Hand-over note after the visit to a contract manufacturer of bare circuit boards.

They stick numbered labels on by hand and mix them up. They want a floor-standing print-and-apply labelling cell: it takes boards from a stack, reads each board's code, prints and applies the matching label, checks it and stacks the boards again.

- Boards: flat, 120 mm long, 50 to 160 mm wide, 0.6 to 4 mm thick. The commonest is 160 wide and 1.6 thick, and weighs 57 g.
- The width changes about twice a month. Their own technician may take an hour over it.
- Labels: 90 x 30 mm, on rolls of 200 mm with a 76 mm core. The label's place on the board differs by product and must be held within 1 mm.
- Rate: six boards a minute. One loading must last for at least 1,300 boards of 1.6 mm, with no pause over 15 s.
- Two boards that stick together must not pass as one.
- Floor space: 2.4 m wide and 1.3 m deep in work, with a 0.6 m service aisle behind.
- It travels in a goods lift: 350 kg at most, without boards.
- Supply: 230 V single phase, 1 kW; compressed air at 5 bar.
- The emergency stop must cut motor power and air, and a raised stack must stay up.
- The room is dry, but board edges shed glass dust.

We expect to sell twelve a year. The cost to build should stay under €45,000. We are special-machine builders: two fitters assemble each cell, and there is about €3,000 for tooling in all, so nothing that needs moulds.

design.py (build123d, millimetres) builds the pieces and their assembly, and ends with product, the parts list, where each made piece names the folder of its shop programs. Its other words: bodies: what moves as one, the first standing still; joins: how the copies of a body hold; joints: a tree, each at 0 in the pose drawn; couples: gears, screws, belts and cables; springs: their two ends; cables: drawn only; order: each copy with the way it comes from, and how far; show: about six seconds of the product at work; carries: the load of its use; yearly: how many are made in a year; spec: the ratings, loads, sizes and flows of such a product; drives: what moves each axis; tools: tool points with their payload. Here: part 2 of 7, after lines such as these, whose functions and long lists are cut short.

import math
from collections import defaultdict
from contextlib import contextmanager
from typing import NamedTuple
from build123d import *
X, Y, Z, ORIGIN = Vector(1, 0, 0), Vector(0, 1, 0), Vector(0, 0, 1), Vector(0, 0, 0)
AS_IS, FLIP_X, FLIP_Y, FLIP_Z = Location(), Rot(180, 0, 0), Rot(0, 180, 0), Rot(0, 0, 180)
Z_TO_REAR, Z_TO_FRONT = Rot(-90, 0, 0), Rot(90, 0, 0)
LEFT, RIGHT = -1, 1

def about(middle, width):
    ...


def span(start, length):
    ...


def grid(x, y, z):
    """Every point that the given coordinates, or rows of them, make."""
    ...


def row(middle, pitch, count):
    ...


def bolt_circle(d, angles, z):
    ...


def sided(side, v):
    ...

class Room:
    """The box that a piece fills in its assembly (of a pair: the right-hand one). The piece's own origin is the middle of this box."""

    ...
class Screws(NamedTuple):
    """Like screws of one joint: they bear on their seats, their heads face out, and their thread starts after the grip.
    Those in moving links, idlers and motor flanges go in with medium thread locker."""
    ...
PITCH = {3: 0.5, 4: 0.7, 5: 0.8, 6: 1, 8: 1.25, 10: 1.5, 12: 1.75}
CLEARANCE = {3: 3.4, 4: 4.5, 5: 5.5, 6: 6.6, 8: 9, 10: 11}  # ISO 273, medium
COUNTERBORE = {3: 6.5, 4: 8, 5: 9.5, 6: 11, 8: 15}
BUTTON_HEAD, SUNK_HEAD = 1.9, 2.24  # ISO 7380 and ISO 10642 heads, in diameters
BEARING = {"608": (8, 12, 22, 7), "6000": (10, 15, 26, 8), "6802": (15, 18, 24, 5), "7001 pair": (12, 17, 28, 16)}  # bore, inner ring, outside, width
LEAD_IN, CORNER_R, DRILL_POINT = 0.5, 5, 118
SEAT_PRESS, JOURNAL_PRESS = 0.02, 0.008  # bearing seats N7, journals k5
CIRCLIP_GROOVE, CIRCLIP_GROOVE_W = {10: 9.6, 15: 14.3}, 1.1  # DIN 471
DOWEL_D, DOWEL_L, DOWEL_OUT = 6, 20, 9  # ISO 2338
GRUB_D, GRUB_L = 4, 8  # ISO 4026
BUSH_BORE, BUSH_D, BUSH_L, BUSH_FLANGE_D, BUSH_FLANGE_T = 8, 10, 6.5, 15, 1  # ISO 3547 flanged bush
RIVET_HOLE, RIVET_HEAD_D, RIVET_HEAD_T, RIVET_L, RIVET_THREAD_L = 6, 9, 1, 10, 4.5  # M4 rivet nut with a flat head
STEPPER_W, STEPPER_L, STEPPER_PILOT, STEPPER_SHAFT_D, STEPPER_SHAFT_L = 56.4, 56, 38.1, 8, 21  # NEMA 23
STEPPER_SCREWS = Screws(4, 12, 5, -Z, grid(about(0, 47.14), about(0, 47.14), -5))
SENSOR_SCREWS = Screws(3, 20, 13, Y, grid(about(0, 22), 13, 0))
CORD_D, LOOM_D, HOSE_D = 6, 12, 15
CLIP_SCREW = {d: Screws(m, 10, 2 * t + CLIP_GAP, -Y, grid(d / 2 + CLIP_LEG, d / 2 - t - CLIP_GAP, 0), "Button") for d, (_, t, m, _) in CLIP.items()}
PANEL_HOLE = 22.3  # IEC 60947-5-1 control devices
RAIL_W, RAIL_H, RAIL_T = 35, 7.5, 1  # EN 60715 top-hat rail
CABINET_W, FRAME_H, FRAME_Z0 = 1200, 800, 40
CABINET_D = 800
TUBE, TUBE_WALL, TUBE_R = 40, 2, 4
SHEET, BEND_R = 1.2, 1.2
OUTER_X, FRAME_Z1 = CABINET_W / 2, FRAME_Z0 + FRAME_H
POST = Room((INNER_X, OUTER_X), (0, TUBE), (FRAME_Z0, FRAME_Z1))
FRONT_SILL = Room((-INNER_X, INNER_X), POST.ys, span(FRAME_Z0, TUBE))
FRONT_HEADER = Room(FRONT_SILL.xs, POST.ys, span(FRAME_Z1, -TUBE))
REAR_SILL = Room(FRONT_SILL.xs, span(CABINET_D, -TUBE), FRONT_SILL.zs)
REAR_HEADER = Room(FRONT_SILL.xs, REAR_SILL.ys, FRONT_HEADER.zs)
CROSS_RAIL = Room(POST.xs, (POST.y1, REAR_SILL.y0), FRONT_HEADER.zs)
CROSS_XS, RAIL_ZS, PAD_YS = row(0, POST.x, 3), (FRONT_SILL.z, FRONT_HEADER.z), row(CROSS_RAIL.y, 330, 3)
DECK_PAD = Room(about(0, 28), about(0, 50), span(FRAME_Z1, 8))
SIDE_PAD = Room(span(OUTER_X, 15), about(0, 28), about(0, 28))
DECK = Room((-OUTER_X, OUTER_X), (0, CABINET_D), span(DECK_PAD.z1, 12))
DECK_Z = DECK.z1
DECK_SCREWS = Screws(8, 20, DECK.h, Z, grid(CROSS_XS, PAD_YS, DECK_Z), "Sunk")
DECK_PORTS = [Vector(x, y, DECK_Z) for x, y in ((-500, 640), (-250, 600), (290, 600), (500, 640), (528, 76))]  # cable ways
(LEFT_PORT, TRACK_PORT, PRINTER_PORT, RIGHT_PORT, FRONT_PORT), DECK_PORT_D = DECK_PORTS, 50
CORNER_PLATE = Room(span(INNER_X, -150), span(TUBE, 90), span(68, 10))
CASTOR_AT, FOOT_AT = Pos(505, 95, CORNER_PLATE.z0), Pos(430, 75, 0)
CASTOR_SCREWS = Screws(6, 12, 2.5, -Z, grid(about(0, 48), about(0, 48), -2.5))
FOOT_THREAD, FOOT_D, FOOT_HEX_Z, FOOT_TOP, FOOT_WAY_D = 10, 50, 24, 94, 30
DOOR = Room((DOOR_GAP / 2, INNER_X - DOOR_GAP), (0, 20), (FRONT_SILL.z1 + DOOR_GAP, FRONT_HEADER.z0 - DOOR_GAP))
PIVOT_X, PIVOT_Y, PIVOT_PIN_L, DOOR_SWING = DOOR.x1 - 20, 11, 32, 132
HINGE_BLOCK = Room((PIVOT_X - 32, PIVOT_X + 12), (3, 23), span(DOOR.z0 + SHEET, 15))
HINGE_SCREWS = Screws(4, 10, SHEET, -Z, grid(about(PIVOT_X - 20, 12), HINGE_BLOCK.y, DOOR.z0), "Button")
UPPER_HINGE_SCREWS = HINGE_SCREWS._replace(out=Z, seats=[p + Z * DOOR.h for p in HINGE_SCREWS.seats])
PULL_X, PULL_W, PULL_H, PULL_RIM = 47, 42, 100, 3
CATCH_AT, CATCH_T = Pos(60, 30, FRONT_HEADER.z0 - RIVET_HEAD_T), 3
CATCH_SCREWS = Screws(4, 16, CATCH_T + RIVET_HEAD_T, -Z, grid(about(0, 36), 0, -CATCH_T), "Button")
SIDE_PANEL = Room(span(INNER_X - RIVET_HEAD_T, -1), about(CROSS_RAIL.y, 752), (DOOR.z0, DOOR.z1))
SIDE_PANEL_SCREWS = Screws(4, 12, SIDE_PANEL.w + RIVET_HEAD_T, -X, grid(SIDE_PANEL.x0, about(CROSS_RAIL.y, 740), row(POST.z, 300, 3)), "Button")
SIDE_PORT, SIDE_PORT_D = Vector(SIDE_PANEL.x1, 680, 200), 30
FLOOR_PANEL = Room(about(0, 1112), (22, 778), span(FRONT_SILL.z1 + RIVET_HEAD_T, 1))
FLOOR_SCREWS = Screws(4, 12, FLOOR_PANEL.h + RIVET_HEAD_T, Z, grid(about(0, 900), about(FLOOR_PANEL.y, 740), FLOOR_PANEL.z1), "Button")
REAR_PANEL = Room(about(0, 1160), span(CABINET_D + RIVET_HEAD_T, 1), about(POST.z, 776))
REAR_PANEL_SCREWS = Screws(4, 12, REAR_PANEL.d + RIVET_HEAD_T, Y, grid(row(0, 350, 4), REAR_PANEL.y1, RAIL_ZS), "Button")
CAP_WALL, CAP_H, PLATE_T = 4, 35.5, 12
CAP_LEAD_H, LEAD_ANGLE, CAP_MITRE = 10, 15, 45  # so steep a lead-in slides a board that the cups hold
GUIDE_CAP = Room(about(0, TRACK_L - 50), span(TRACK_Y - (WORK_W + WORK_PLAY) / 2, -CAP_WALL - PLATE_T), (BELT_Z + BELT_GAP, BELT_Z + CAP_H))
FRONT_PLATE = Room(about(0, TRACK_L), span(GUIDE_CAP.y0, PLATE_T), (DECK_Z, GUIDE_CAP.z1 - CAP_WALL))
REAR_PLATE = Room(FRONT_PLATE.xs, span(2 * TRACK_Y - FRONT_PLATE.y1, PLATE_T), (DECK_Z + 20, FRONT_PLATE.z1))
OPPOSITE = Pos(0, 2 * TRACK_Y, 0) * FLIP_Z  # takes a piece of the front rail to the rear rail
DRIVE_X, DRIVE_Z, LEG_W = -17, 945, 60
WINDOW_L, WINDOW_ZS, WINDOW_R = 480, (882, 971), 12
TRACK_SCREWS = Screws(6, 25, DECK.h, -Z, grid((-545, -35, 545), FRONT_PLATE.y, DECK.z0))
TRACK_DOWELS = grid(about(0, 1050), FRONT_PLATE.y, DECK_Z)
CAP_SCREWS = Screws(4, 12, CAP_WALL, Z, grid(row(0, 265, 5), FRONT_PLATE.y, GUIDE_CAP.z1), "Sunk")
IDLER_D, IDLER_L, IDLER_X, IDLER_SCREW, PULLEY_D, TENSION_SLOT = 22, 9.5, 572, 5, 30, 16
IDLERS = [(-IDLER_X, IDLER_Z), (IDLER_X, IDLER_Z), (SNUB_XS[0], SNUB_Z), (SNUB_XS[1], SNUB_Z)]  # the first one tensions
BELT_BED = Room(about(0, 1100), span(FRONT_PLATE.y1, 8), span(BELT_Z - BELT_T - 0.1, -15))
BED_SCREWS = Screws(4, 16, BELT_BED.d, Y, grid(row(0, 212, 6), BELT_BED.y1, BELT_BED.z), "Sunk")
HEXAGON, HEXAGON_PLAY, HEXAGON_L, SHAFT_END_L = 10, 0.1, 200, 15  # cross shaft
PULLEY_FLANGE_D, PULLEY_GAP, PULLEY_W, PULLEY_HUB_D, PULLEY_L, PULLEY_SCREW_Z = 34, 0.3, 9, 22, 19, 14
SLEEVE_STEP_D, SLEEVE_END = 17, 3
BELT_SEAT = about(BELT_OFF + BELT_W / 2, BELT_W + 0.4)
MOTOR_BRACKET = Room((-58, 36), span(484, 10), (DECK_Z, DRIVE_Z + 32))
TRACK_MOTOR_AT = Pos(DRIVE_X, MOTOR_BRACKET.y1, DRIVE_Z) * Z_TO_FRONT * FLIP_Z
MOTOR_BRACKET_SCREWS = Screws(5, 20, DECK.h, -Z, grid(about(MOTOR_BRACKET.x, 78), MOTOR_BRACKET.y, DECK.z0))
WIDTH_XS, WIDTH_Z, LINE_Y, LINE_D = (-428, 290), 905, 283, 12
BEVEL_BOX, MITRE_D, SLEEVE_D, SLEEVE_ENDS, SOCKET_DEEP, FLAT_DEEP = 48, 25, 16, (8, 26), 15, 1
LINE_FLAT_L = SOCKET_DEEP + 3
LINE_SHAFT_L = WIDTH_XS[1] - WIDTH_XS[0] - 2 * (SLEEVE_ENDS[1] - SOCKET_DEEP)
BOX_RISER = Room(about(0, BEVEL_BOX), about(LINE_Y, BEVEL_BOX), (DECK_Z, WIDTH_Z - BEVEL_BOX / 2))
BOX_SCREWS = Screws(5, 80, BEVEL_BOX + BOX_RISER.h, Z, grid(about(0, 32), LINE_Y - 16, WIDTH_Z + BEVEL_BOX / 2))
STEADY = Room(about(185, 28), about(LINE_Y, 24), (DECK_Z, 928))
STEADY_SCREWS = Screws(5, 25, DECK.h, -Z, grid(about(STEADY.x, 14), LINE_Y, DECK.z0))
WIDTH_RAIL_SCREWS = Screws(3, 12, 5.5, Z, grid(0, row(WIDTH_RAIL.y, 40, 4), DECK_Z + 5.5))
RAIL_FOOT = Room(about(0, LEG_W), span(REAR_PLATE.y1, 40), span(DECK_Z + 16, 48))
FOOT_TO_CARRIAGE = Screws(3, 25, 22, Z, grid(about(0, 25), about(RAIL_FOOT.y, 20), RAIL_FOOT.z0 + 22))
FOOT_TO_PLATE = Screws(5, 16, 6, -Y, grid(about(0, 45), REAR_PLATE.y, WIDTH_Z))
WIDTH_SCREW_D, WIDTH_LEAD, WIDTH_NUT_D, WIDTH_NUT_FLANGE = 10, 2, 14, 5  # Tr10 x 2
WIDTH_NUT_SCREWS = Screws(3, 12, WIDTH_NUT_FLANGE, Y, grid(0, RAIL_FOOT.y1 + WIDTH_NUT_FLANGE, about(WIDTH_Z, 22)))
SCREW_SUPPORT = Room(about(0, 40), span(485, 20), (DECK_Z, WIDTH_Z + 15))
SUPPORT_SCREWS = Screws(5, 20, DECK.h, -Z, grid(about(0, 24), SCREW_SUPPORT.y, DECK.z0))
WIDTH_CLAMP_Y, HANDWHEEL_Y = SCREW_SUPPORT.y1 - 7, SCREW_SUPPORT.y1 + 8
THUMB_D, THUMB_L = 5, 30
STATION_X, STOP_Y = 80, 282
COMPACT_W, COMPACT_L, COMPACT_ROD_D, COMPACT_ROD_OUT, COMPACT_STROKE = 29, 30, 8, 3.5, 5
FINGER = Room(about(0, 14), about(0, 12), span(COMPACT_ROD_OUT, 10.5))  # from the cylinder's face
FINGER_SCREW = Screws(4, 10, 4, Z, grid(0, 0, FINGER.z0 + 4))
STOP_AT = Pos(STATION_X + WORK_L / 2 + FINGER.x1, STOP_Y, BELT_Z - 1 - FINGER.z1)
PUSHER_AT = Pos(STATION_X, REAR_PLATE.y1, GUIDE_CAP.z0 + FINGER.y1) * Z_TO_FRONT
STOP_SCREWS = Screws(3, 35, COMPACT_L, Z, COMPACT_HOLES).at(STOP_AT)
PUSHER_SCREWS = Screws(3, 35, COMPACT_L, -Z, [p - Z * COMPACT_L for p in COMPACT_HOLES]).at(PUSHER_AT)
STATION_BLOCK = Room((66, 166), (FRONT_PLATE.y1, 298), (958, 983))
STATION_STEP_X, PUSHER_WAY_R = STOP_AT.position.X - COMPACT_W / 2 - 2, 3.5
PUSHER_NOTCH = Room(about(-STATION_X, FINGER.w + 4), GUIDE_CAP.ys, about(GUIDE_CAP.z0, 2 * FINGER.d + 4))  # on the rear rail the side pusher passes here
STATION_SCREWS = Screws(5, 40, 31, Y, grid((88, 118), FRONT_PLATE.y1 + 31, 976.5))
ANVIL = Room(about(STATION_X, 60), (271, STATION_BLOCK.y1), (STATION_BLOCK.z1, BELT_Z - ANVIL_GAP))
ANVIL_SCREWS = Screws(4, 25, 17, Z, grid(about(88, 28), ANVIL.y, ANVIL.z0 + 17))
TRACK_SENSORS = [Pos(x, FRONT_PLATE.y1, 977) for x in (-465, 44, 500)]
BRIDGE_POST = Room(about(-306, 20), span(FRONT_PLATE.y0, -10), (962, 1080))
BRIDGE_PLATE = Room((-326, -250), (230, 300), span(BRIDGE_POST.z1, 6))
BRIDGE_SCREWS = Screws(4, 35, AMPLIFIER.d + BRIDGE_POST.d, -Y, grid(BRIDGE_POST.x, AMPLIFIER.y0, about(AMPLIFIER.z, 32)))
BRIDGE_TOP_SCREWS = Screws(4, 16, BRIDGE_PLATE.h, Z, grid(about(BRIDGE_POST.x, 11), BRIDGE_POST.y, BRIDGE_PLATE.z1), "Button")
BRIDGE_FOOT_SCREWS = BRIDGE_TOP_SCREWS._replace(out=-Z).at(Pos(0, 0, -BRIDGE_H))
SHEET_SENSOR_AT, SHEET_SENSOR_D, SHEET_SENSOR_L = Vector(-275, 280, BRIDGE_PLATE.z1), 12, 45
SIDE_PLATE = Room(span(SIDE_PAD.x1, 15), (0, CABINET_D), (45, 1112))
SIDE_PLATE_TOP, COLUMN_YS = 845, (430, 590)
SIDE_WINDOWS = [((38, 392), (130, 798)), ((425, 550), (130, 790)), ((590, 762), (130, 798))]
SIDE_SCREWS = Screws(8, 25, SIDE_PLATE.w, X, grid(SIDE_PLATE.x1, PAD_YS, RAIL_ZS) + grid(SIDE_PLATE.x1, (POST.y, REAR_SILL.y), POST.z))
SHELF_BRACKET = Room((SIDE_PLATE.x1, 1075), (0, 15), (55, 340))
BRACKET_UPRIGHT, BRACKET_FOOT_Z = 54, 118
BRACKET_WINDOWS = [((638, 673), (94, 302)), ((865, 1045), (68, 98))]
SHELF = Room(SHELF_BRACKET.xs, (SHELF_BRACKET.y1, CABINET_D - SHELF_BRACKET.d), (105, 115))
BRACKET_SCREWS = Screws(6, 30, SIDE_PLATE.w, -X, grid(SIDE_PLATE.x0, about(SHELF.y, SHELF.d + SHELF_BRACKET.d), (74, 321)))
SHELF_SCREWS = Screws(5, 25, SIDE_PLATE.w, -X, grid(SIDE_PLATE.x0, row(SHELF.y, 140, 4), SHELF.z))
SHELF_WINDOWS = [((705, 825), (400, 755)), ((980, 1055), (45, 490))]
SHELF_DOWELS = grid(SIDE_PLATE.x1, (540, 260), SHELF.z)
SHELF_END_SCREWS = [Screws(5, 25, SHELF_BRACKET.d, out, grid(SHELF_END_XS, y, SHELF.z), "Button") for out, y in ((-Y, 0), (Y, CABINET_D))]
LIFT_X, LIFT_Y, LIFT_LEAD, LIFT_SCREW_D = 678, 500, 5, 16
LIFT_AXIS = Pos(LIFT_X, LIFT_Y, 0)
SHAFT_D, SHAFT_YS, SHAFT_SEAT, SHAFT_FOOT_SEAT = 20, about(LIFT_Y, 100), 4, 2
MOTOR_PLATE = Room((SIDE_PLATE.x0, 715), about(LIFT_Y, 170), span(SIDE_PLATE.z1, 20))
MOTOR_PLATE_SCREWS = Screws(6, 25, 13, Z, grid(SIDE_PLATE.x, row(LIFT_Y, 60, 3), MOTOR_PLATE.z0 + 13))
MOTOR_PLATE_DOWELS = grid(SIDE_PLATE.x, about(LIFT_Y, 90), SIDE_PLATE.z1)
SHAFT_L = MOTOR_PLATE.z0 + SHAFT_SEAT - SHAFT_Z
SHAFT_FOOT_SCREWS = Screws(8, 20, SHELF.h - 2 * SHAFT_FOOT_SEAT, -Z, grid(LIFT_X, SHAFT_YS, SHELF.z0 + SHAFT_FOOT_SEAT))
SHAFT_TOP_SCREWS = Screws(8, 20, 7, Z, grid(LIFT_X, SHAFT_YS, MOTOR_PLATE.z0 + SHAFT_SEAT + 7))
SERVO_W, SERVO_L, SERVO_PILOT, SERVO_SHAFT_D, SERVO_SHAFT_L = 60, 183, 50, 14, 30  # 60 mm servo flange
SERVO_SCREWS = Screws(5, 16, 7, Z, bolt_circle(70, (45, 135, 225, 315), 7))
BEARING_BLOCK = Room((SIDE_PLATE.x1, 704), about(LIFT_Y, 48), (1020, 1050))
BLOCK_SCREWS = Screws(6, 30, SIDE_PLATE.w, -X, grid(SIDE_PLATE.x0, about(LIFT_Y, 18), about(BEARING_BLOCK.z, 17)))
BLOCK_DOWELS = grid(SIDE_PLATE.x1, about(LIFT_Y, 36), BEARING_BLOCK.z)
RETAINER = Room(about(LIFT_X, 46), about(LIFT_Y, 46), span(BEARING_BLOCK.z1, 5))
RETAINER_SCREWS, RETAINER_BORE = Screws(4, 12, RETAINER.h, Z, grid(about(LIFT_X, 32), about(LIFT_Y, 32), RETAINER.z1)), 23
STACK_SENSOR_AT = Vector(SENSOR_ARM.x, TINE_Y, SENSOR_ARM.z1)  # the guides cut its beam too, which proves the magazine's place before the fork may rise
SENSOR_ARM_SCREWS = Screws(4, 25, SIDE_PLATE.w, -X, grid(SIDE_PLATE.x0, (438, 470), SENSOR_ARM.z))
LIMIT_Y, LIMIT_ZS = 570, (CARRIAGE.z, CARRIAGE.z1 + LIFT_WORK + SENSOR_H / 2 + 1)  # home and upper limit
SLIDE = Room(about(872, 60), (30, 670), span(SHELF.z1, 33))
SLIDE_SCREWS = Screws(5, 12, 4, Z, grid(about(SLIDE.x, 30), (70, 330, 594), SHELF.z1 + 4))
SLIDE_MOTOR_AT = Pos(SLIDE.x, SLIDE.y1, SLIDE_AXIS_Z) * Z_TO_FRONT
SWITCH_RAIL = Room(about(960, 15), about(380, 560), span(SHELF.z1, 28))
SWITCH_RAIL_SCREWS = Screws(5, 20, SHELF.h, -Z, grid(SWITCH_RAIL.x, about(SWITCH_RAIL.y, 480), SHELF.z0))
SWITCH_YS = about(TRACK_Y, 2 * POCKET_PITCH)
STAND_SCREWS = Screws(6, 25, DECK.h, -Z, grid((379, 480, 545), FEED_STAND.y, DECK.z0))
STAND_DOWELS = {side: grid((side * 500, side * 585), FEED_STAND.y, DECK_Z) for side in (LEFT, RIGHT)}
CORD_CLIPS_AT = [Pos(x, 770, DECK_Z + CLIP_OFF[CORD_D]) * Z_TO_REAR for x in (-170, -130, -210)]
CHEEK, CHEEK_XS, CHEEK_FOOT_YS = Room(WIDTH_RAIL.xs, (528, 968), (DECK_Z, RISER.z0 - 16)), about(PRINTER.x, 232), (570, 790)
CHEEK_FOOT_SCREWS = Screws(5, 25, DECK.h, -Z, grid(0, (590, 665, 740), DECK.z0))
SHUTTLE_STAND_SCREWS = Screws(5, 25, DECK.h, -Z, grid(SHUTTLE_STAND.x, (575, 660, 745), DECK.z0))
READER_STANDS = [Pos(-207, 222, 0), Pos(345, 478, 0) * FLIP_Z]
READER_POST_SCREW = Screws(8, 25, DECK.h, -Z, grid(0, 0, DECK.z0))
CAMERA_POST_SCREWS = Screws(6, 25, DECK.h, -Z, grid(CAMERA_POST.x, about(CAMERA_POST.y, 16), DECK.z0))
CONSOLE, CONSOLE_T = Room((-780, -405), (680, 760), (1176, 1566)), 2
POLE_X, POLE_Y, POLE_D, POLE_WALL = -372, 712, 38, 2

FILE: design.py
CONSOLE_SCREWS = Screws(5, 12, CONSOLE_T, -X, grid(CONSOLE.x1 - CONSOLE_T, about(POLE_Y, 34), 0))
POLE_FOOT_D, POLE_FOOT_T, POLE_SOCKET_D, POLE_SOCKET_H, POLE_WAY_D = 84, 10, 54, 50, 32
POLE_FOOT_SCREWS = Screws(6, 20, POLE_FOOT_T, Z, bolt_circle(69, (45, 135, 225, 315), POLE_FOOT_T))
POLE_FOOT_AT, POLE_PLAY, POLE_GRUB_ZS = Pos(POLE_X, POLE_Y, DECK_Z), 0.2, (22, 40)
POLE_GRUB_D, DOG_D, DOG_HOLE = 8, 5.5, 5.8  # ISO 4028: the dog points key the pole against turning
TOWER_AT, TOWER_D, TOWER_BODY_ZS, LENS_H = Pos(570, 620, DECK_Z), 46, (465, 568), 28
TOWER_SCREWS = Screws(4, 12, 4, Z, bolt_circle(42, (90, 210, 330), 4))
BUTTON_BOX = Room((-598, -536), (50, 150), span(DECK_Z, 36))
BUTTONS_AT = grid(BUTTON_BOX.x - 4, about(BUTTON_BOX.y, 44), BUTTON_BOX.z1 + 4)
BUTTON_BOX_SCREWS = Screws(4, 16, 8, Z, grid(BUTTON_BOX.x1 - 8, about(BUTTON_BOX.y, 84), DECK_Z + 8))
KEYBOARD, KEY_PITCH = Room((-502, -222), (48, 178), span(DECK_Z, 28)), 18
MOUSE = Room(about(-46, 106), about(110, 60), span(DECK_Z, 32))
BASKET, BASKET_TAPER, BASKET_WALL = Room((290, 576), (82, 238), span(DECK_Z, 134)), 20, 2
BASKET_PITCH = (20, 22)

# ---- Control gear
GEAR_PANEL = Room(about(0, 800), span(767, 4), about(POST.z, 700))
GEAR_PANEL_SCREWS = Screws(8, 12, GEAR_PANEL.d, -Y, grid(about(0, 760), GEAR_PANEL.y0, about(POST.z, FRAME_H - 2 * TUBE - DECK_PAD.d)))
GEAR_ROWS, DUCT_ZS, GEAR_L = (172, 470, 725), (305, 635), 740  # the ducts leave 70 for plugs above and below the computer and the servo drives


def on_panel(x, z):
    """A place on the gear panel: y up, z toward the doors."""
    return Pos(x, GEAR_PANEL.y0, z) * Z_TO_FRONT


MOUNTING_RAIL_AT = on_panel(0, GEAR_ROWS[2])
MOUNTING_RAIL_SCREWS = Screws(4, 8, RAIL_T, Z, grid(row(0, 360, 3), 0, RAIL_T), "Button")
RAIL_GEAR = {"Breaker": ([-330], 36), "Contactor": ([-270, -210], 45), "Safety relay": ([-160], 22.5), "Controller": ([-30], 220),
             "Fuse row": ([110], 37), "Terminal row": ([230], 186)}  # places, width
RAIL_GEAR_H, RAIL_GEAR_SHOULDER = 86, 50
DUCT_W, DUCT_H, DUCT_PITCH, DUCT_SLOT = 40, 80, 20, 12
SERVO_DRIVE, STEPPER_DRIVER, COMPUTER, FILTER = (45, 150, 130), (34, 100, 76), (210, 150, 70), (50, 85, 40)  # width, height, depth
SUPPLY_24, SUPPLY_48 = (97, 159, 30), (115, 215, 30)
DUCTS_AT = [on_panel(0, z) for z in DUCT_ZS]
DUCT_SCREWS = Screws(4, 8, 2, Z, grid(row(0, 350, 3), 0, 2), "Button")
SERVO_DRIVES_AT = [on_panel(x, GEAR_ROWS[1]) for x in (-340, 340)]
SERVO_DRIVE_SCREWS = Screws(4, 8, 3, Z, grid(0, about(0, 162), 3))
STEPPER_DRIVERS_AT = [on_panel(x, GEAR_ROWS[1]) for x in (-280, -220, 280)]
STEPPER_DRIVER_SCREWS = Screws(4, 8, 3, Z, grid(0, about(0, 112), 3))
COMPUTER_AT = on_panel(-60, GEAR_ROWS[1])
COMPUTER_SCREWS = Screws(4, 8, 3, Z, grid(about(0, 224), about(0, 120), 3))
BOARD_AT, BOARD_L, BOARD_W, BOARD_T, SPACER_H = on_panel(160, GEAR_ROWS[1]), 130, 80, 1.6, 10
BOARD_SCREWS, BOARD_HOLE = Screws(3, 6, BOARD_T, Z, grid(row(0, 60, 3), about(0, 70), SPACER_H + BOARD_T)), 3.2
BOARD_INPUT_XS, BOARD_OUTPUT_XS = (-20, 22, -40), (18, -40, -20, 42)  # 24 V, controller and brake circuit; valves, two brakes and tower
FILTER_AT = on_panel(-360, GEAR_ROWS[0])
FILTER_SCREWS = Screws(4, 8, 3, Z, grid(0, about(0, 98), 3))
SUPPLY_24_AT, SUPPLY_48_AT = on_panel(-260, GEAR_ROWS[0]), on_panel(-80, GEAR_ROWS[0]) * Rot(0, 0, -90)
SUPPLY_24_SCREWS = Screws(3, 8, GEAR_PANEL.d, -Z, grid(about(0, 77), about(0, 117), -GEAR_PANEL.d))
SUPPLY_48_SCREWS = Screws(4, 8, GEAR_PANEL.d, -Z, grid(about(0, 50), about(0, 150), -GEAR_PANEL.d))
MANIFOLD_AT, VALVES, VALVE_PITCH = on_panel(250, GEAR_ROWS[0]), 12, 16
VALVE_PORT_YS, VALVE_PORT_Z = (-16, 0), 58
MANIFOLD_SCREWS = Screws(4, 25, 20, Z, grid(about(0, 216), about(0, 50), 20))
AIR_UNIT_AT = Plane((330, REAR_PANEL.y1, 560), -X, Y).location  # outside, on the rear panel
AIR_UNIT_SCREWS = Screws(4, 10, 3 + REAR_PANEL.d, Z, grid(about(0, 70), 34, 3))
EARTH_AT, EARTH_WAYS = on_panel(-385, 690), row(0, 8, 9)
EARTH_BAR_T, WASHER_T, LUG_L = 8, 0.8, 16
EARTH_SCREWS = Screws(4, 16, EARTH_BAR_T + WASHER_T, Z, grid(0, about(0, 84), EARTH_BAR_T + WASHER_T))
FAN_AT, INLET_AT, ISOLATOR_AT, REAR_PORT_AT = (Pos(x, REAR_PANEL.y1, z) * Z_TO_REAR for x, z in ((480, 690), (-480, 215), (-480, 690), (520, 590)))
AIR_INLET_AT, EXHAUST_AT = (Pos(480, REAR_PANEL.y1, z) * Z_TO_REAR for z in about(GEAR_ROWS[0], 32)[::-1])
FAN_W, FAN_T = 120, 25
FAN_SCREWS = Screws(4, 30, REAR_PANEL.d + FAN_T, Z, grid(about(0, 105), about(0, 105), 0))
INLET_CUT, INLET_DEEP, INLET_SCREWS = (27.5, 47.5), 32, Screws(3, 8, 3 + REAR_PANEL.d, Z, grid(about(0, 40), 0, 3), "Sunk")  # IEC 60320 C14 with switch
AIR_INLET_D, UNION_OUT = 14, 14
VENT_AT, VENT_L, VENT_W, VENT_PITCH = (-480, 420), 100, 4, 8  # ISO 13857: no fingertip passes a slot of 4

# ---- Earth points, masked from the coat: z points into the cabinet, and the lug lies along y
REAR_EARTH = Plane((INLET_AT.position.X, REAR_PANEL.y0, 285), X, -Y).location
FLOOR_EARTH, DECK_EARTH = Pos(-470, 600, FLOOR_PANEL.z1), Pos(-440, 690, DECK.z0) * FLIP_X
FRAME_EARTH = Pos(-480, REAR_HEADER.y, REAR_HEADER.z0 - RIVET_HEAD_T) * FLIP_X
SIDE_EARTH = {side: Plane((side * SIDE_PANEL.x0, 520, 700), -Y * side, -X * side).location for side in (LEFT, RIGHT)}
DOOR_EARTH = {side: Plane((side * 440, PIVOT_Y, DOOR.z1 - SHEET), Y * side, -Z).location for side in (LEFT, RIGHT)}
EARTH_SCREW = Screws(4, 12, 2 * WASHER_T, Z, [Z * 2 * WASHER_T])
FRAME_EARTH_SCREW = EARTH_SCREW._replace(grip=EARTH_SCREW.grip + RIVET_HEAD_T).at(FRAME_EARTH)


def earth_stud(place, sheet):
    return Screws(4, 8, sheet + EARTH_SCREW.grip, -Z, [-Z * sheet], "Button").at(place)


# ---- Features that many pieces share
UP = (Align.CENTER, Align.CENTER, Align.MIN)


def facing(point, way):
    return Plane(point, z_dir=way).location


def block(xs, ys, zs, mode=Mode.ADD):
    room = Room(xs, ys, zs)
    with Locations(room.at):
        Box(*room.size, mode=mode)


def area(us, vs, radius=0, mode=Mode.ADD):
    """A rectangle of a sketch, from edge to edge."""
    w, h = abs(us[1] - us[0]), abs(vs[1] - vs[0])
    with Locations((sum(us) / 2, sum(vs) / 2)):
        RectangleRounded(w, h, radius, mode=mode) if radius else Rectangle(w, h, mode=mode)


def corners(sketch, *points):
    return [v for v in sketch.vertices() if any(math.dist((v.X, v.Y), p) < 0.01 for p in points)]


def rods(points, way, d, length, mode=Mode.ADD):
    with Locations(*[facing(p, way) for p in points]):
        Cylinder(d / 2, length, align=UP, mode=mode)


def cones(points, way, d0, d1, length, mode=Mode.SUBTRACT):
    with Locations(*[facing(p, way) for p in points]):
        Cone(d0 / 2, d1 / 2, length, align=UP, mode=mode)


def bores(points, way, d, depth):
    rods(points, way, d, depth, Mode.SUBTRACT)


def seats(points, way, d, depth):
    """H7 bores with a lead-in."""
    bores(points, way, d, depth)
    cones(points, way, d + 2 * LEAD_IN, d, LEAD_IN)


def blind_holes(points, way, d, depth):
    bores(points, way, d, depth)
    cones([p + way * depth for p in points], way, d, 0, d / 2 / math.tan(math.radians(DRILL_POINT / 2)))


def dowel_holes(points, way=Z):
    """The first locates; the second has play for the error in their pitch."""
    for point, d in zip(points, (DOWEL_D, DOWEL_D + 0.3)):
        blind_holes([point], way, d, DOWEL_OUT + 3)
    seats(points[:1], way, DOWEL_D, DOWEL_OUT)


def circlip_groove(shaft_d, z):
    with BuildSketch(Plane.XZ) as groove:
        area((CIRCLIP_GROOVE[shaft_d] / 2, shaft_d), span(z, -CIRCLIP_GROOVE_W))
    revolve(groove.sketch, Axis.Z, mode=Mode.SUBTRACT)


def tap_drill(d):
    return round(d - PITCH[d] + 0.01, 1)


def blind_threads(points, way, d, depth):
    blind_holes(points, way, tap_drill(d), depth + math.ceil(2 * PITCH[d]))
    bores(points, way, d, depth)


def mouths(screws):
    return [p - screws.out * screws.grip for p in screws.seats]


def thread_depth(screws):
    return math.ceil(screws.length - screws.grip + 1.5 * PITCH[screws.d])


def clearance_holes(*patterns, sunk=0):
    """Holes for the screws' shanks; sunk: the depth of a counterbore."""
    for screws in patterns:
        bores(screws.seats, -screws.out, CLEARANCE[screws.d], screws.grip)
        if screws.head == "Sunk":
            cones(screws.seats, -screws.out, SUNK_HEAD * screws.d, screws.d, (SUNK_HEAD - 1) * screws.d / 2)
        if sunk:
            bores(screws.seats, screws.out, COUNTERBORE[screws.d], sunk)


def tapped_holes(*patterns, through=0):
    """Threads for the screws: blind, or through a wall of the given thickness."""
    for screws in patterns:
        if through:
            bores(mouths(screws), -screws.out, screws.d, through)
        else:
            blind_threads(mouths(screws), -screws.out, screws.d, thread_depth(screws))


def rivet_holes(*patterns):
    for screws in patterns:
        bores(mouths(screws), -screws.out, RIVET_HOLE, TUBE_WALL)


def outline(plane, points):
    with BuildSketch(plane) as sketch:
        with BuildLine():
            Polyline(*points, close=True)
        make_face()
    return sketch.sketch


def hexagon(flats, z=0):
    with BuildSketch(Plane.XY.offset(z)) as sketch:
        RegularPolygon(flats / 2, 6, major_radius=False)
    return sketch.sketch


def rounded(plane, us, vs, radius):
    with BuildSketch(plane) as sketch:
        area(us, vs, radius)
    return sketch.sketch


def tube_section(plane):
    with BuildSketch(plane) as sketch:
        RectangleRounded(TUBE, TUBE, TUBE_R)
        RectangleRounded(TUBE - 2 * TUBE_WALL, TUBE - 2 * TUBE_WALL, TUBE_R - TUBE_WALL, mode=Mode.SUBTRACT)
    return sketch.sketch


def folded_tray(room, t, radius, opens):
    """A sheet with four flanges that point along opens; the corners are relieved."""
    bend = radius + t
    block(about(0, room.w - 2 * bend), span(-opens.Y * room.d / 2, opens.Y * t), about(0, room.h - 2 * bend))
    for out, half, length in ((X, room.w, room.h), (-X, room.w, room.h), (Z, room.h, room.w), (-Z, room.h, room.w)):
        with BuildSketch(Plane(out * (half / 2 - bend) + opens * (bend - room.d / 2), out, out.cross(opens))) as flange:
            Circle(bend)
            Circle(radius, mode=Mode.SUBTRACT)
            area((0, bend), (-bend, 0), mode=Mode.INTERSECT)
            area((radius, bend), (0, room.d - bend))
        extrude(flange.sketch, length / 2 - bend, both=True)


def stack_sensor_at(side):
    return Plane(sided(side, STACK_SENSOR_AT), Y * side, X * side).location


def limit_switches_at(side):
    return [Plane((side * SIDE_PLATE.x1, LIMIT_Y, z), -Y * side, Z).location for z in LIMIT_ZS]


def pocket_switches_at(side):
    return [Plane((side * SWITCH_RAIL.x, y, SWITCH_RAIL.z1), Y, X).location for y in SWITCH_YS]


def slide_motor_at(side):
    return Pos((side - 1) * SLIDE.x, 0, 0) * SLIDE_MOTOR_AT * Rot(0, 0, 90 * side)


def at_width_screws(screws):
    return [screws.at(Pos(x, 0, 0)) for x in WIDTH_XS]


# ---- Cabinet
def make_post():
    with BuildPart() as post:
        extrude(tube_section(Plane.XY), POST.h / 2, both=True)
        with Locations(POST.datum):
            rivet_holes(SIDE_PANEL_SCREWS)
    return post.part


def make_front_sill():
    with BuildPart() as rail:
        extrude(tube_section(Plane.YZ), FRONT_SILL.w / 2, both=True)
        with Locations(FRONT_SILL.datum):
            seats(grid((-PIVOT_X, PIVOT_X), PIVOT_Y, FRONT_SILL.z1), -Z, BUSH_D - SEAT_PRESS, TUBE_WALL)
            rivet_holes(FLOOR_SCREWS)
    return rail.part


def make_front_header():
    with BuildPart() as rail:
        extrude(tube_section(Plane.YZ), FRONT_HEADER.w / 2, both=True)
        with Locations(FRONT_HEADER.datum):
            seats(grid((-PIVOT_X, PIVOT_X), PIVOT_Y, FRONT_HEADER.z0), Z, BUSH_D - SEAT_PRESS, TUBE_WALL)
            rivet_holes(CATCH_SCREWS.at(CATCH_AT), CATCH_SCREWS.at(CATCH_AT).on(LEFT))
    return rail.part


def make_rear_sill():
    with BuildPart() as rail:
        extrude(tube_section(Plane.YZ), REAR_SILL.w / 2, both=True)
        with Locations(REAR_SILL.datum):
            rivet_holes(FLOOR_SCREWS, REAR_PANEL_SCREWS)
    return rail.part


def make_rear_header():
    with BuildPart() as rail:
        extrude(tube_section(Plane.YZ), REAR_HEADER.w / 2, both=True)
        with Locations(REAR_HEADER.datum):
            rivet_holes(REAR_PANEL_SCREWS, FRAME_EARTH_SCREW)
    return rail.part


def make_cross_rail():
    with BuildPart() as rail:
        extrude(tube_section(Plane.XZ), CROSS_RAIL.d / 2, both=True)
        with Locations(CROSS_RAIL.datum):
            bores(grid(POST.x, PAD_YS, FRAME_Z1), -Z, CLEARANCE[DECK_SCREWS.d], TUBE_WALL)  # room for the screws' tips; they vent the tube too
    return rail.part


def make_deck_pad():
    with BuildPart() as pad:
        Box(*DECK_PAD.size)
        Hole(DECK_SCREWS.d / 2)
    return pad.part


def make_side_pad():
    with BuildPart() as pad:
        Box(*SIDE_PAD.size)
        bores([X * SIDE_PAD.w / 2], -X, SIDE_SCREWS.d, SIDE_PAD.w)
    return pad.part


def make_corner_plate():
    with BuildPart() as plate:
        Box(*CORNER_PLATE.size)
        with Locations(CORNER_PLATE.datum):
            tapped_holes(CASTOR_SCREWS.at(CASTOR_AT), through=CORNER_PLATE.h)
            bores([FOOT_AT.position], Z, FOOT_THREAD, FOOT_TOP)  # tapped: the foot jacks the machine by its own hexagon
    return plate.part


def make_deck():
    with BuildPart() as deck:
        Box(*DECK.size)
        fillet(deck.edges().filter_by(Axis.Z), TUBE_R)
        with Locations(DECK.datum):
            clearance_holes(DECK_SCREWS, TRACK_SCREWS, MOTOR_BRACKET_SCREWS, STEADY_SCREWS, CAMERA_POST_SCREWS, SHUTTLE_STAND_SCREWS, STAND_SCREWS, STAND_SCREWS.on(LEFT))
            clearance_holes(*at_width_screws(SUPPORT_SCREWS), *[READER_POST_SCREW.at(p) for p in READER_STANDS], *[CHEEK_FOOT_SCREWS.at(Pos(x, 0, 0)) for x in CHEEK_XS])
            tapped_holes(*at_width_screws(BOX_SCREWS), *at_width_screws(WIDTH_RAIL_SCREWS), through=DECK.h)
            tapped_holes(POLE_FOOT_SCREWS.at(POLE_FOOT_AT), TOWER_SCREWS.at(TOWER_AT), BUTTON_BOX_SCREWS, through=DECK.h)
            tapped_holes(EARTH_SCREW.at(DECK_EARTH), *[CLIP_SCREW[CORD_D].at(place) for place in CORD_CLIPS_AT], through=DECK.h)
            seats(TRACK_DOWELS + STAND_DOWELS[LEFT] + STAND_DOWELS[RIGHT], -Z, DOWEL_D - SEAT_PRESS, DECK.h)
            bores(DECK_PORTS, -Z, DECK_PORT_D, DECK.h)
            bores([POLE_FOOT_AT.position], -Z, POLE_WAY_D, DECK.h)
    return deck.part


def make_door():
    with BuildPart() as door:
        folded_tray(DOOR, SHEET, BEND_R, Y)
        with Locations(DOOR.datum):
            block(about(PULL_X, PULL_W - 2 * PULL_RIM + 0.2), (0, SHEET), about(DOOR.z, PULL_H - 2 * PULL_RIM + 0.2), Mode.SUBTRACT)
            clearance_holes(HINGE_SCREWS, UPPER_HINGE_SCREWS)
            for x, d in ((PIVOT_X, BUSH_BORE), (DOOR_EARTH[RIGHT].position.X, EARTH_SCREW.d)):
                bores(grid(x, PIVOT_Y, DOOR.z0), Z, CLEARANCE[d], DOOR.h)
    return door.part


def make_hinge_block():
    with BuildPart() as hinge:
        Box(*HINGE_BLOCK.size)
        with Locations(HINGE_BLOCK.datum):
            seats(grid(PIVOT_X, PIVOT_Y, HINGE_BLOCK.z1), -Z, BUSH_BORE, HINGE_BLOCK.h)
            tapped_holes(HINGE_SCREWS, through=HINGE_BLOCK.h)
            bores(grid(PIVOT_X, HINGE_BLOCK.y1, HINGE_BLOCK.z), -Y, GRUB_D, HINGE_BLOCK.y1 - PIVOT_Y)
    return hinge.part


def make_side_panel():
    with BuildPart() as panel:
        Box(*SIDE_PANEL.size)
        with Locations(SIDE_PANEL.datum):
            clearance_holes(SIDE_PANEL_SCREWS, earth_stud(SIDE_EARTH[RIGHT], SIDE_PANEL.w))
            bores([SIDE_PORT], -X, SIDE_PORT_D, SIDE_PANEL.w)
    return panel.part


def make_floor_panel():
    with BuildPart() as panel:
        with BuildSketch(FLOOR_PANEL.middle(Plane.XY)):
            area(FLOOR_PANEL.xs, FLOOR_PANEL.ys)
            area(about(0, GEAR_PANEL.w + 4), (GEAR_PANEL.y0 - 2, CABINET_D), mode=Mode.SUBTRACT)
        extrude(amount=FLOOR_PANEL.h / 2, both=True)
        with Locations(FLOOR_PANEL.datum):
            clearance_holes(FLOOR_SCREWS, earth_stud(FLOOR_EARTH, FLOOR_PANEL.h))
            bores(grid(about(0, 2 * FOOT_AT.position.X), about(FLOOR_PANEL.y, CABINET_D - 2 * FOOT_AT.position.Y), 0), Z, FOOT_WAY_D, FOOT_TOP)
    return panel.part


def make_rear_panel():
    with BuildPart() as panel:
        with BuildSketch(REAR_PANEL.middle(Plane.XZ)):
            area(REAR_PANEL.xs, REAR_PANEL.zs, TUBE_R)
            with Locations((FAN_AT.position.X, FAN_AT.position.Z), VENT_AT), GridLocations(0, VENT_PITCH, 1, 11):
                SlotOverall(VENT_L, VENT_W, mode=Mode.SUBTRACT)
            with Locations((INLET_AT.position.X, INLET_AT.position.Z)):
                Rectangle(*INLET_CUT, mode=Mode.SUBTRACT)
        extrude(amount=REAR_PANEL.d / 2, both=True)
        with Locations(REAR_PANEL.datum):
            clearance_holes(REAR_PANEL_SCREWS, FAN_SCREWS.at(FAN_AT), INLET_SCREWS.at(INLET_AT), AIR_UNIT_SCREWS.at(AIR_UNIT_AT), earth_stud(REAR_EARTH, REAR_PANEL.d))
            bores([AIR_INLET_AT.position, EXHAUST_AT.position], -Y, AIR_INLET_D + 0.5, REAR_PANEL.d)
            bores([ISOLATOR_AT.position], -Y, PANEL_HOLE, REAR_PANEL.d)
            bores([REAR_PORT_AT.position], -Y, SIDE_PORT_D, REAR_PANEL.d)
    return panel.part


def make_gear_panel():
    with BuildPart() as panel:
        Box(*GEAR_PANEL.size)
        with Locations(GEAR_PANEL.datum):
            clearance_holes(GEAR_PANEL_SCREWS, SUPPLY_24_SCREWS.at(SUPPLY_24_AT), SUPPLY_48_SCREWS.at(SUPPLY_48_AT))
            tapped_holes(*[screws.at(place) for places, screws in PANEL_GEAR.values() for place in places], through=GEAR_PANEL.d)
            bores(BOARD_SCREWS.at(BOARD_AT).seats, Y, BOARD_SCREWS.d, BOARD_T + SPACER_H + GEAR_PANEL.d)
    return panel.part


def make_driver_board():
    with BuildPart() as board:
        Box(BOARD_L, BOARD_W, BOARD_T, align=UP)
        bores([p - Z * SPACER_H for p in BOARD_SCREWS.seats], -Z, BOARD_HOLE, BOARD_T)
    return board.part


# ---- Track
def idler_holes(room):
    """Three tapped holes and the tensioning slot."""
    with BuildSketch(room.middle(Plane.XZ)) as holes:
        with Locations(*IDLERS[1:]):
            Circle(IDLER_SCREW / 2)
        with Locations(IDLERS[0]):
            SlotCenterToCenter(TENSION_SLOT, CLEARANCE[IDLER_SCREW])
    extrude(holes.sketch, PLATE_T, both=True, mode=Mode.SUBTRACT)


def make_front_track_plate():
    _, inner_ring, outside, width = BEARING["608"]
    with BuildPart() as plate:
        with BuildSketch(FRONT_PLATE.middle(Plane.XZ)):
            area(FRONT_PLATE.xs, FRONT_PLATE.zs)
            for side in (LEFT, RIGHT):
                area(span(DRIVE_X + side * LEG_W / 2, side * WINDOW_L), WINDOW_ZS, WINDOW_R, Mode.SUBTRACT)
        extrude(amount=PLATE_T / 2, both=True)
        idler_holes(FRONT_PLATE)
        with Locations(FRONT_PLATE.datum):
            seats(grid(DRIVE_X, FRONT_PLATE.y1, DRIVE_Z), -Y, outside, width)
            bores(grid(DRIVE_X, FRONT_PLATE.y1, DRIVE_Z), -Y, inner_ring + 5, width + 1)  # frees the inner ring
            tapped_holes(TRACK_SCREWS, CAP_SCREWS)
            dowel_holes(TRACK_DOWELS)
            tapped_holes(BED_SCREWS, STATION_SCREWS, BRIDGE_SCREWS, *[SENSOR_SCREWS.at(p) for p in TRACK_SENSORS], through=PLATE_T)
    return plate.part


def make_rear_track_plate():
    _, inner_ring, outside, width = BEARING["6802"]
    with BuildPart() as plate:
        with BuildSketch(REAR_PLATE.middle(Plane.XZ)) as face:
            area(REAR_PLATE.xs, (WINDOW_ZS[1], REAR_PLATE.z1))
            for x in WIDTH_XS:
                area(about(x, LEG_W), REAR_PLATE.zs)
            area(about(DRIVE_X, LEG_W), (DRIVE_Z - outside, REAR_PLATE.z1))
            fillet(corners(face, *[(edge, WINDOW_ZS[1]) for x in (*WIDTH_XS, DRIVE_X) for edge in about(x, LEG_W)]), WINDOW_R)
            area(about(STATION_X, FINGER.w + 3), about(PUSHER_AT.position.Z, FINGER.d + 3), PUSHER_WAY_R, Mode.SUBTRACT)
        extrude(amount=PLATE_T / 2, both=True)
        idler_holes(REAR_PLATE)
        with Locations(REAR_PLATE.datum):
            seats(grid(DRIVE_X, REAR_PLATE.y1, DRIVE_Z), -Y, outside - SEAT_PRESS, width)
            bores(grid(DRIVE_X, REAR_PLATE.y1, DRIVE_Z), -Y, inner_ring + 3, PLATE_T)
            bores(grid(WIDTH_XS, REAR_PLATE.y1, WIDTH_Z), -Y, WIDTH_SCREW_D + 3, PLATE_T)
            clearance_holes(*at_width_screws(FOOT_TO_PLATE), sunk=PLATE_T)
            tapped_holes(CAP_SCREWS.at(OPPOSITE))
            tapped_holes(BED_SCREWS.at(OPPOSITE), PUSHER_SCREWS, through=PLATE_T)
    return plate.part


def make_guide_cap():
    with BuildPart() as cap:
        with BuildSketch(GUIDE_CAP.middle(Plane.YZ)):
            area(GUIDE_CAP.ys, span(GUIDE_CAP.z1, -CAP_WALL))
            area(span(GUIDE_CAP.y1, -CAP_WALL), GUIDE_CAP.zs)
        extrude(amount=GUIDE_CAP.w / 2, both=True)
        top = cap.faces().sort_by(Axis.Z)[-1]
        chamfer(top.edges().sort_by(Axis.Y)[-1], CAP_LEAD_H * math.tan(math.radians(LEAD_ANGLE)), CAP_LEAD_H, reference=top)
        for side in (LEFT, RIGHT):  # mitred ends lead the work in
            split(bisect_by=Plane((side * GUIDE_CAP.w / 2, -GUIDE_CAP.d / 2, 0), z_dir=(side, math.tan(math.radians(CAP_MITRE)), 0)), keep=Keep.BOTTOM)
        with BuildSketch(GUIDE_CAP.middle(Plane.XZ)):
            area(PUSHER_NOTCH.xs, PUSHER_NOTCH.zs, PUSHER_WAY_R)
        extrude(amount=GUIDE_CAP.d, both=True, mode=Mode.SUBTRACT)
        with Locations(GUIDE_CAP.datum):
            clearance_holes(CAP_SCREWS)
    return cap.part


def make_belt_bed():
    with BuildPart() as bed:
        Box(*BELT_BED.size)
        with Locations(BELT_BED.datum):
            clearance_holes(BED_SCREWS)
    return bed.part


def pulley_rim():
    """Radius and height of a drive pulley's flanges, belt seat and hub, from the track plate's inner face."""
    flange, seat, hub = PULLEY_FLANGE_D / 2, PULLEY_D / 2, PULLEY_HUB_D / 2
    low, high = BELT_SEAT
    return [(flange, PULLEY_GAP), (flange, low), (seat, low), (seat, high), (flange, high), (flange, PULLEY_W), (hub, PULLEY_W), (hub, PULLEY_L), (0, PULLEY_L)]


def make_front_pulley():
    with BuildPart() as pulley:
        revolve(outline(Plane.XZ, [(0, PULLEY_GAP), *pulley_rim()]), Axis.Z)
        extrude(hexagon(HEXAGON + HEXAGON_PLAY), PULLEY_L, mode=Mode.SUBTRACT)
        bores([Z * PULLEY_SCREW_Z], Y, GRUB_D, PULLEY_HUB_D)
    return pulley.part


def pulley_sleeve():
    bore, _, _, width = BEARING["6802"]
    journal, end, step = (bore + JOURNAL_PRESS) / 2, -PLATE_T - SLEEVE_END, width - PLATE_T
    return [(0, end), (journal - LEAD_IN, end), (journal, end + LEAD_IN), (journal, step), (SLEEVE_STEP_D / 2, step), (SLEEVE_STEP_D / 2, PULLEY_GAP)]


def make_sliding_pulley():
    with BuildPart() as pulley:
        revolve(outline(Plane.XZ, pulley_sleeve() + pulley_rim()), Axis.Z)
        circlip_groove(BEARING["6802"][0], -PLATE_T)
        extrude(hexagon(HEXAGON + HEXAGON_PLAY), PULLEY_L, both=True, mode=Mode.SUBTRACT)
    return pulley.part


def make_cross_shaft():
    bore, _, _, width = BEARING["608"]
    with BuildPart() as shaft:
        extrude(hexagon(HEXAGON), HEXAGON_L)
        rods([ORIGIN], -Z, bore + JOURNAL_PRESS, width)
        rods([Z * HEXAGON_L], Z, STEPPER_SHAFT_D, SHAFT_END_L)
        ends = shaft.edges().sort_by(Axis.Z)
        chamfer([ends[0], ends[-1]], LEAD_IN)
    return shaft.part


def make_line_shaft():
    with BuildPart() as shaft:
        Cylinder(LINE_D / 2, LINE_SHAFT_L, rotation=(0, 90, 0))
        for side in (LEFT, RIGHT):  # driving flats
            block(span(side * LINE_SHAFT_L / 2, -side * LINE_FLAT_L), about(0, LINE_D), span(LINE_D / 2, -FLAT_DEEP), Mode.SUBTRACT)
    return shaft.part


def make_motor_bracket():
    with BuildPart() as bracket:
        Box(*MOTOR_BRACKET.size)
        with Locations(MOTOR_BRACKET.datum):
            seats([TRACK_MOTOR_AT.position], -Y, STEPPER_PILOT + 0.1, MOTOR_BRACKET.d)  # NEMA 23 pilot
            tapped_holes(STEPPER_SCREWS.at(TRACK_MOTOR_AT), through=MOTOR_BRACKET.d)
            tapped_holes(MOTOR_BRACKET_SCREWS)
    return bracket.part


def make_box_riser():
    with BuildPart() as riser:
        Box(*BOX_RISER.size)
        with Locations(BOX_RISER.datum):
            clearance_holes(BOX_SCREWS)
    return riser.part


def make_shaft_steady():
    with BuildPart() as steady:
        Box(*STEADY.size)
        with Locations(STEADY.datum):
            seats(grid(STEADY.x1, LINE_Y, WIDTH_Z), -X, LINE_D + 0.3, STEADY.w)
            tapped_holes(STEADY_SCREWS)
    return steady.part


def make_rail_foot():
    with BuildPart() as foot:
        Box(*RAIL_FOOT.size)
        with Locations(RAIL_FOOT.datum):
            seats(grid(0, RAIL_FOOT.y1, WIDTH_Z), -Y, WIDTH_NUT_D, RAIL_FOOT.d)
            clearance_holes(FOOT_TO_CARRIAGE, sunk=RAIL_FOOT.h)
            tapped_holes(FOOT_TO_PLATE, WIDTH_NUT_SCREWS)
    return foot.part

def make_screw_support():
    with BuildPart() as support:
        Box(*SCREW_SUPPORT.size)
        with Locations(SCREW_SUPPORT.datum):
            seats(grid(0, SCREW_SUPPORT.y0, WIDTH_Z), Y, BUSH_D - SEAT_PRESS, SCREW_SUPPORT.d)
            bores(grid(0, WIDTH_CLAMP_Y, WIDTH_Z), Z, THUMB_D, SCREW_SUPPORT.h)
            tapped_holes(SUPPORT_SCREWS)
    return support.part


def make_station_block():
    stop = STOP_AT.position
    with BuildPart() as station:
        Box(*STATION_BLOCK.size)
        with Locations(STATION_BLOCK.datum):
            block((stop.X - COMPACT_W / 2 - 2, STATION_BLOCK.x1), STATION_BLOCK.ys, span(stop.Z, -COMPACT_L), Mode.SUBTRACT)  # step for the stop cylinder
            clearance_holes(STATION_SCREWS, sunk=STATION_BLOCK.d)
            tapped_holes(ANVIL_SCREWS)
            tapped_holes(STOP_SCREWS, through=STATION_BLOCK.h)
    return station.part


def make_anvil():
    with BuildPart() as anvil:
        Box(*ANVIL.size)
        with Locations(ANVIL.datum):
            clearance_holes(ANVIL_SCREWS, sunk=ANVIL.h)
    return anvil.part


def make_finger():
    with BuildPart() as finger:
        Box(*FINGER.size)
        with Locations(FINGER.datum):
            clearance_holes(FINGER_SCREW, sunk=FINGER.h)
    return finger.part


def make_bridge_post():
    with BuildPart() as post:
        Box(*BRIDGE_POST.size)
        with Locations(BRIDGE_POST.datum):
            clearance_holes(BRIDGE_SCREWS)
            tapped_holes(BRIDGE_TOP_SCREWS, BRIDGE_FOOT_SCREWS)
    return post.part


def make_bridge_plate():
    with BuildPart() as plate:
        Box(*BRIDGE_PLATE.size)
        fillet(plate.edges().filter_by(Axis.Z), CORNER_R)
        with Locations(BRIDGE_PLATE.datum):
            clearance_holes(BRIDGE_TOP_SCREWS)
            bores([SHEET_SENSOR_AT], -Z, SHEET_SENSOR_D, BRIDGE_PLATE.h)  # M12 x 1
    return plate.part


# ---- Elevator and magazine
def make_side_plate():
    with BuildPart() as plate:
        with BuildSketch(SIDE_PLATE.middle(Plane.YZ)) as face:
            area(SIDE_PLATE.ys, (SIDE_PLATE.z0, SIDE_PLATE_TOP))
            area(COLUMN_YS, SIDE_PLATE.zs)
            fillet(corners(face, *[(y, SIDE_PLATE_TOP) for y in COLUMN_YS]), WINDOW_R)
            for ys, zs in SIDE_WINDOWS:
                area(ys, zs, 2 * WINDOW_R, Mode.SUBTRACT)
        extrude(amount=SIDE_PLATE.w / 2, both=True)
        with Locations(SIDE_PLATE.datum):
            clearance_holes(SIDE_SCREWS, BRACKET_SCREWS, SHELF_SCREWS, BLOCK_SCREWS, SENSOR_ARM_SCREWS)
            tapped_holes(MOTOR_PLATE_SCREWS)
            seats([p - X * SIDE_PLATE.w for p in SHELF_DOWELS + BLOCK_DOWELS], X, DOWEL_D - SEAT_PRESS, SIDE_PLATE.w)
            blind_holes(MOTOR_PLATE_DOWELS, -Z, DOWEL_D - SEAT_PRESS, DOWEL_L - DOWEL_OUT + 3)
            seats(MOTOR_PLATE_DOWELS, -Z, DOWEL_D - SEAT_PRESS, DOWEL_L - DOWEL_OUT)
            tapped_holes(*[SENSOR_SCREWS.at(p) for p in limit_switches_at(RIGHT)], through=SIDE_PLATE.w)
    return plate.part


def make_shelf_bracket():
    room, knee_x = SHELF_BRACKET, SHELF_BRACKET.x0 + BRACKET_UPRIGHT
    with BuildPart() as bracket:
        with BuildSketch(room.middle(Plane.XZ)) as face:
            area(room.xs, (room.z0, BRACKET_FOOT_Z))
            area((room.x0, knee_x), room.zs)
            fillet(corners(face, (knee_x, BRACKET_FOOT_Z)), 2 * WINDOW_R)
            fillet(corners(face, (knee_x, room.z1)), CORNER_R)
            for xs, zs in BRACKET_WINDOWS:
                area(xs, zs, CORNER_R, Mode.SUBTRACT)
        extrude(amount=room.d / 2, both=True)
        with Locations(room.datum):
            clearance_holes(SHELF_END_SCREWS[0])
            tapped_holes(BRACKET_SCREWS)
    return bracket.part


def make_shelf():
    with BuildPart() as shelf:
        with BuildSketch(SHELF.middle(Plane.XY)):
            area(SHELF.xs, SHELF.ys)
            area(about(SLIDE.x, SLIDE.w + 10), (SLIDE.y1 - 15, SLIDE.y1 + STEPPER_L + 10), CORNER_R, Mode.SUBTRACT)  # the slide's motor dips in
            for xs, ys in SHELF_WINDOWS:
                area(xs, ys, WINDOW_R, Mode.SUBTRACT)
        extrude(amount=SHELF.h / 2, both=True)
        with Locations(SHELF.datum):
            for z, inward in zip(SHELF.zs, (Z, -Z)):  # alike on both faces: the left shelf is the right one turned over
                seats(grid(LIFT_X, LIFT_Y, z), inward, BEARING["6000"][2], SHELF.h)  # the screw's lower bearing floats here
                seats(grid(LIFT_X, SHAFT_YS, z), inward, SHAFT_D, SHAFT_FOOT_SEAT)
            dowel_holes(SHELF_DOWELS, X)
            clearance_holes(SHAFT_FOOT_SCREWS, SWITCH_RAIL_SCREWS)
            tapped_holes(SLIDE_SCREWS, through=SHELF.h)
            tapped_holes(SHELF_SCREWS, *SHELF_END_SCREWS)
    return shelf.part


def make_guide_shaft():
    with BuildPart() as shaft:
        Cylinder(SHAFT_D / 2, SHAFT_L, align=UP)
        chamfer(shaft.edges().filter_by(GeomType.CIRCLE), 2 * LEAD_IN)
        for end, way in ((ORIGIN, Z), (Z * SHAFT_L, -Z)):
            blind_threads([end], way, SHAFT_FOOT_SCREWS.d, thread_depth(SHAFT_FOOT_SCREWS))
    return shaft.part


def make_motor_plate():
    with BuildPart() as plate:
        Box(*MOTOR_PLATE.size)
        chamfer(plate.edges().filter_by(Axis.Z).group_by(Axis.X)[-1], 2 * CORNER_R)
        with Locations(MOTOR_PLATE.datum):
            seats(grid(LIFT_X, LIFT_Y, MOTOR_PLATE.z1), -Z, SERVO_PILOT, MOTOR_PLATE.h)
            seats(grid(LIFT_X, SHAFT_YS, MOTOR_PLATE.z0), Z, SHAFT_D, SHAFT_SEAT)
            clearance_holes(MOTOR_PLATE_SCREWS, SHAFT_TOP_SCREWS, sunk=MOTOR_PLATE.h)
            dowel_holes(MOTOR_PLATE_DOWELS)
            tapped_holes(SERVO_SCREWS.at(LIFT_AXIS * Pos(0, 0, MOTOR_PLATE.z1)))
    return plate.part


def make_bearing_block():
    _, _, outside, width = BEARING["7001 pair"]
    with BuildPart() as housing:
        Box(*BEARING_BLOCK.size)
        with Locations(BEARING_BLOCK.datum):
            seats(grid(LIFT_X, LIFT_Y, BEARING_BLOCK.z1), -Z, outside, width)
            bores(grid(LIFT_X, LIFT_Y, BEARING_BLOCK.z1), -Z, RETAINER_BORE, BEARING_BLOCK.h)
            tapped_holes(BLOCK_SCREWS, RETAINER_SCREWS)
            dowel_holes(BLOCK_DOWELS, X)
    return housing.part


def make_bearing_retainer():
    with BuildPart() as retainer:
        Box(*RETAINER.size)
        fillet(retainer.edges().filter_by(Axis.Z), CORNER_R)
        Hole(RETAINER_BORE / 2)
        with Locations(RETAINER.datum):
            clearance_holes(RETAINER_SCREWS)
    return retainer.part
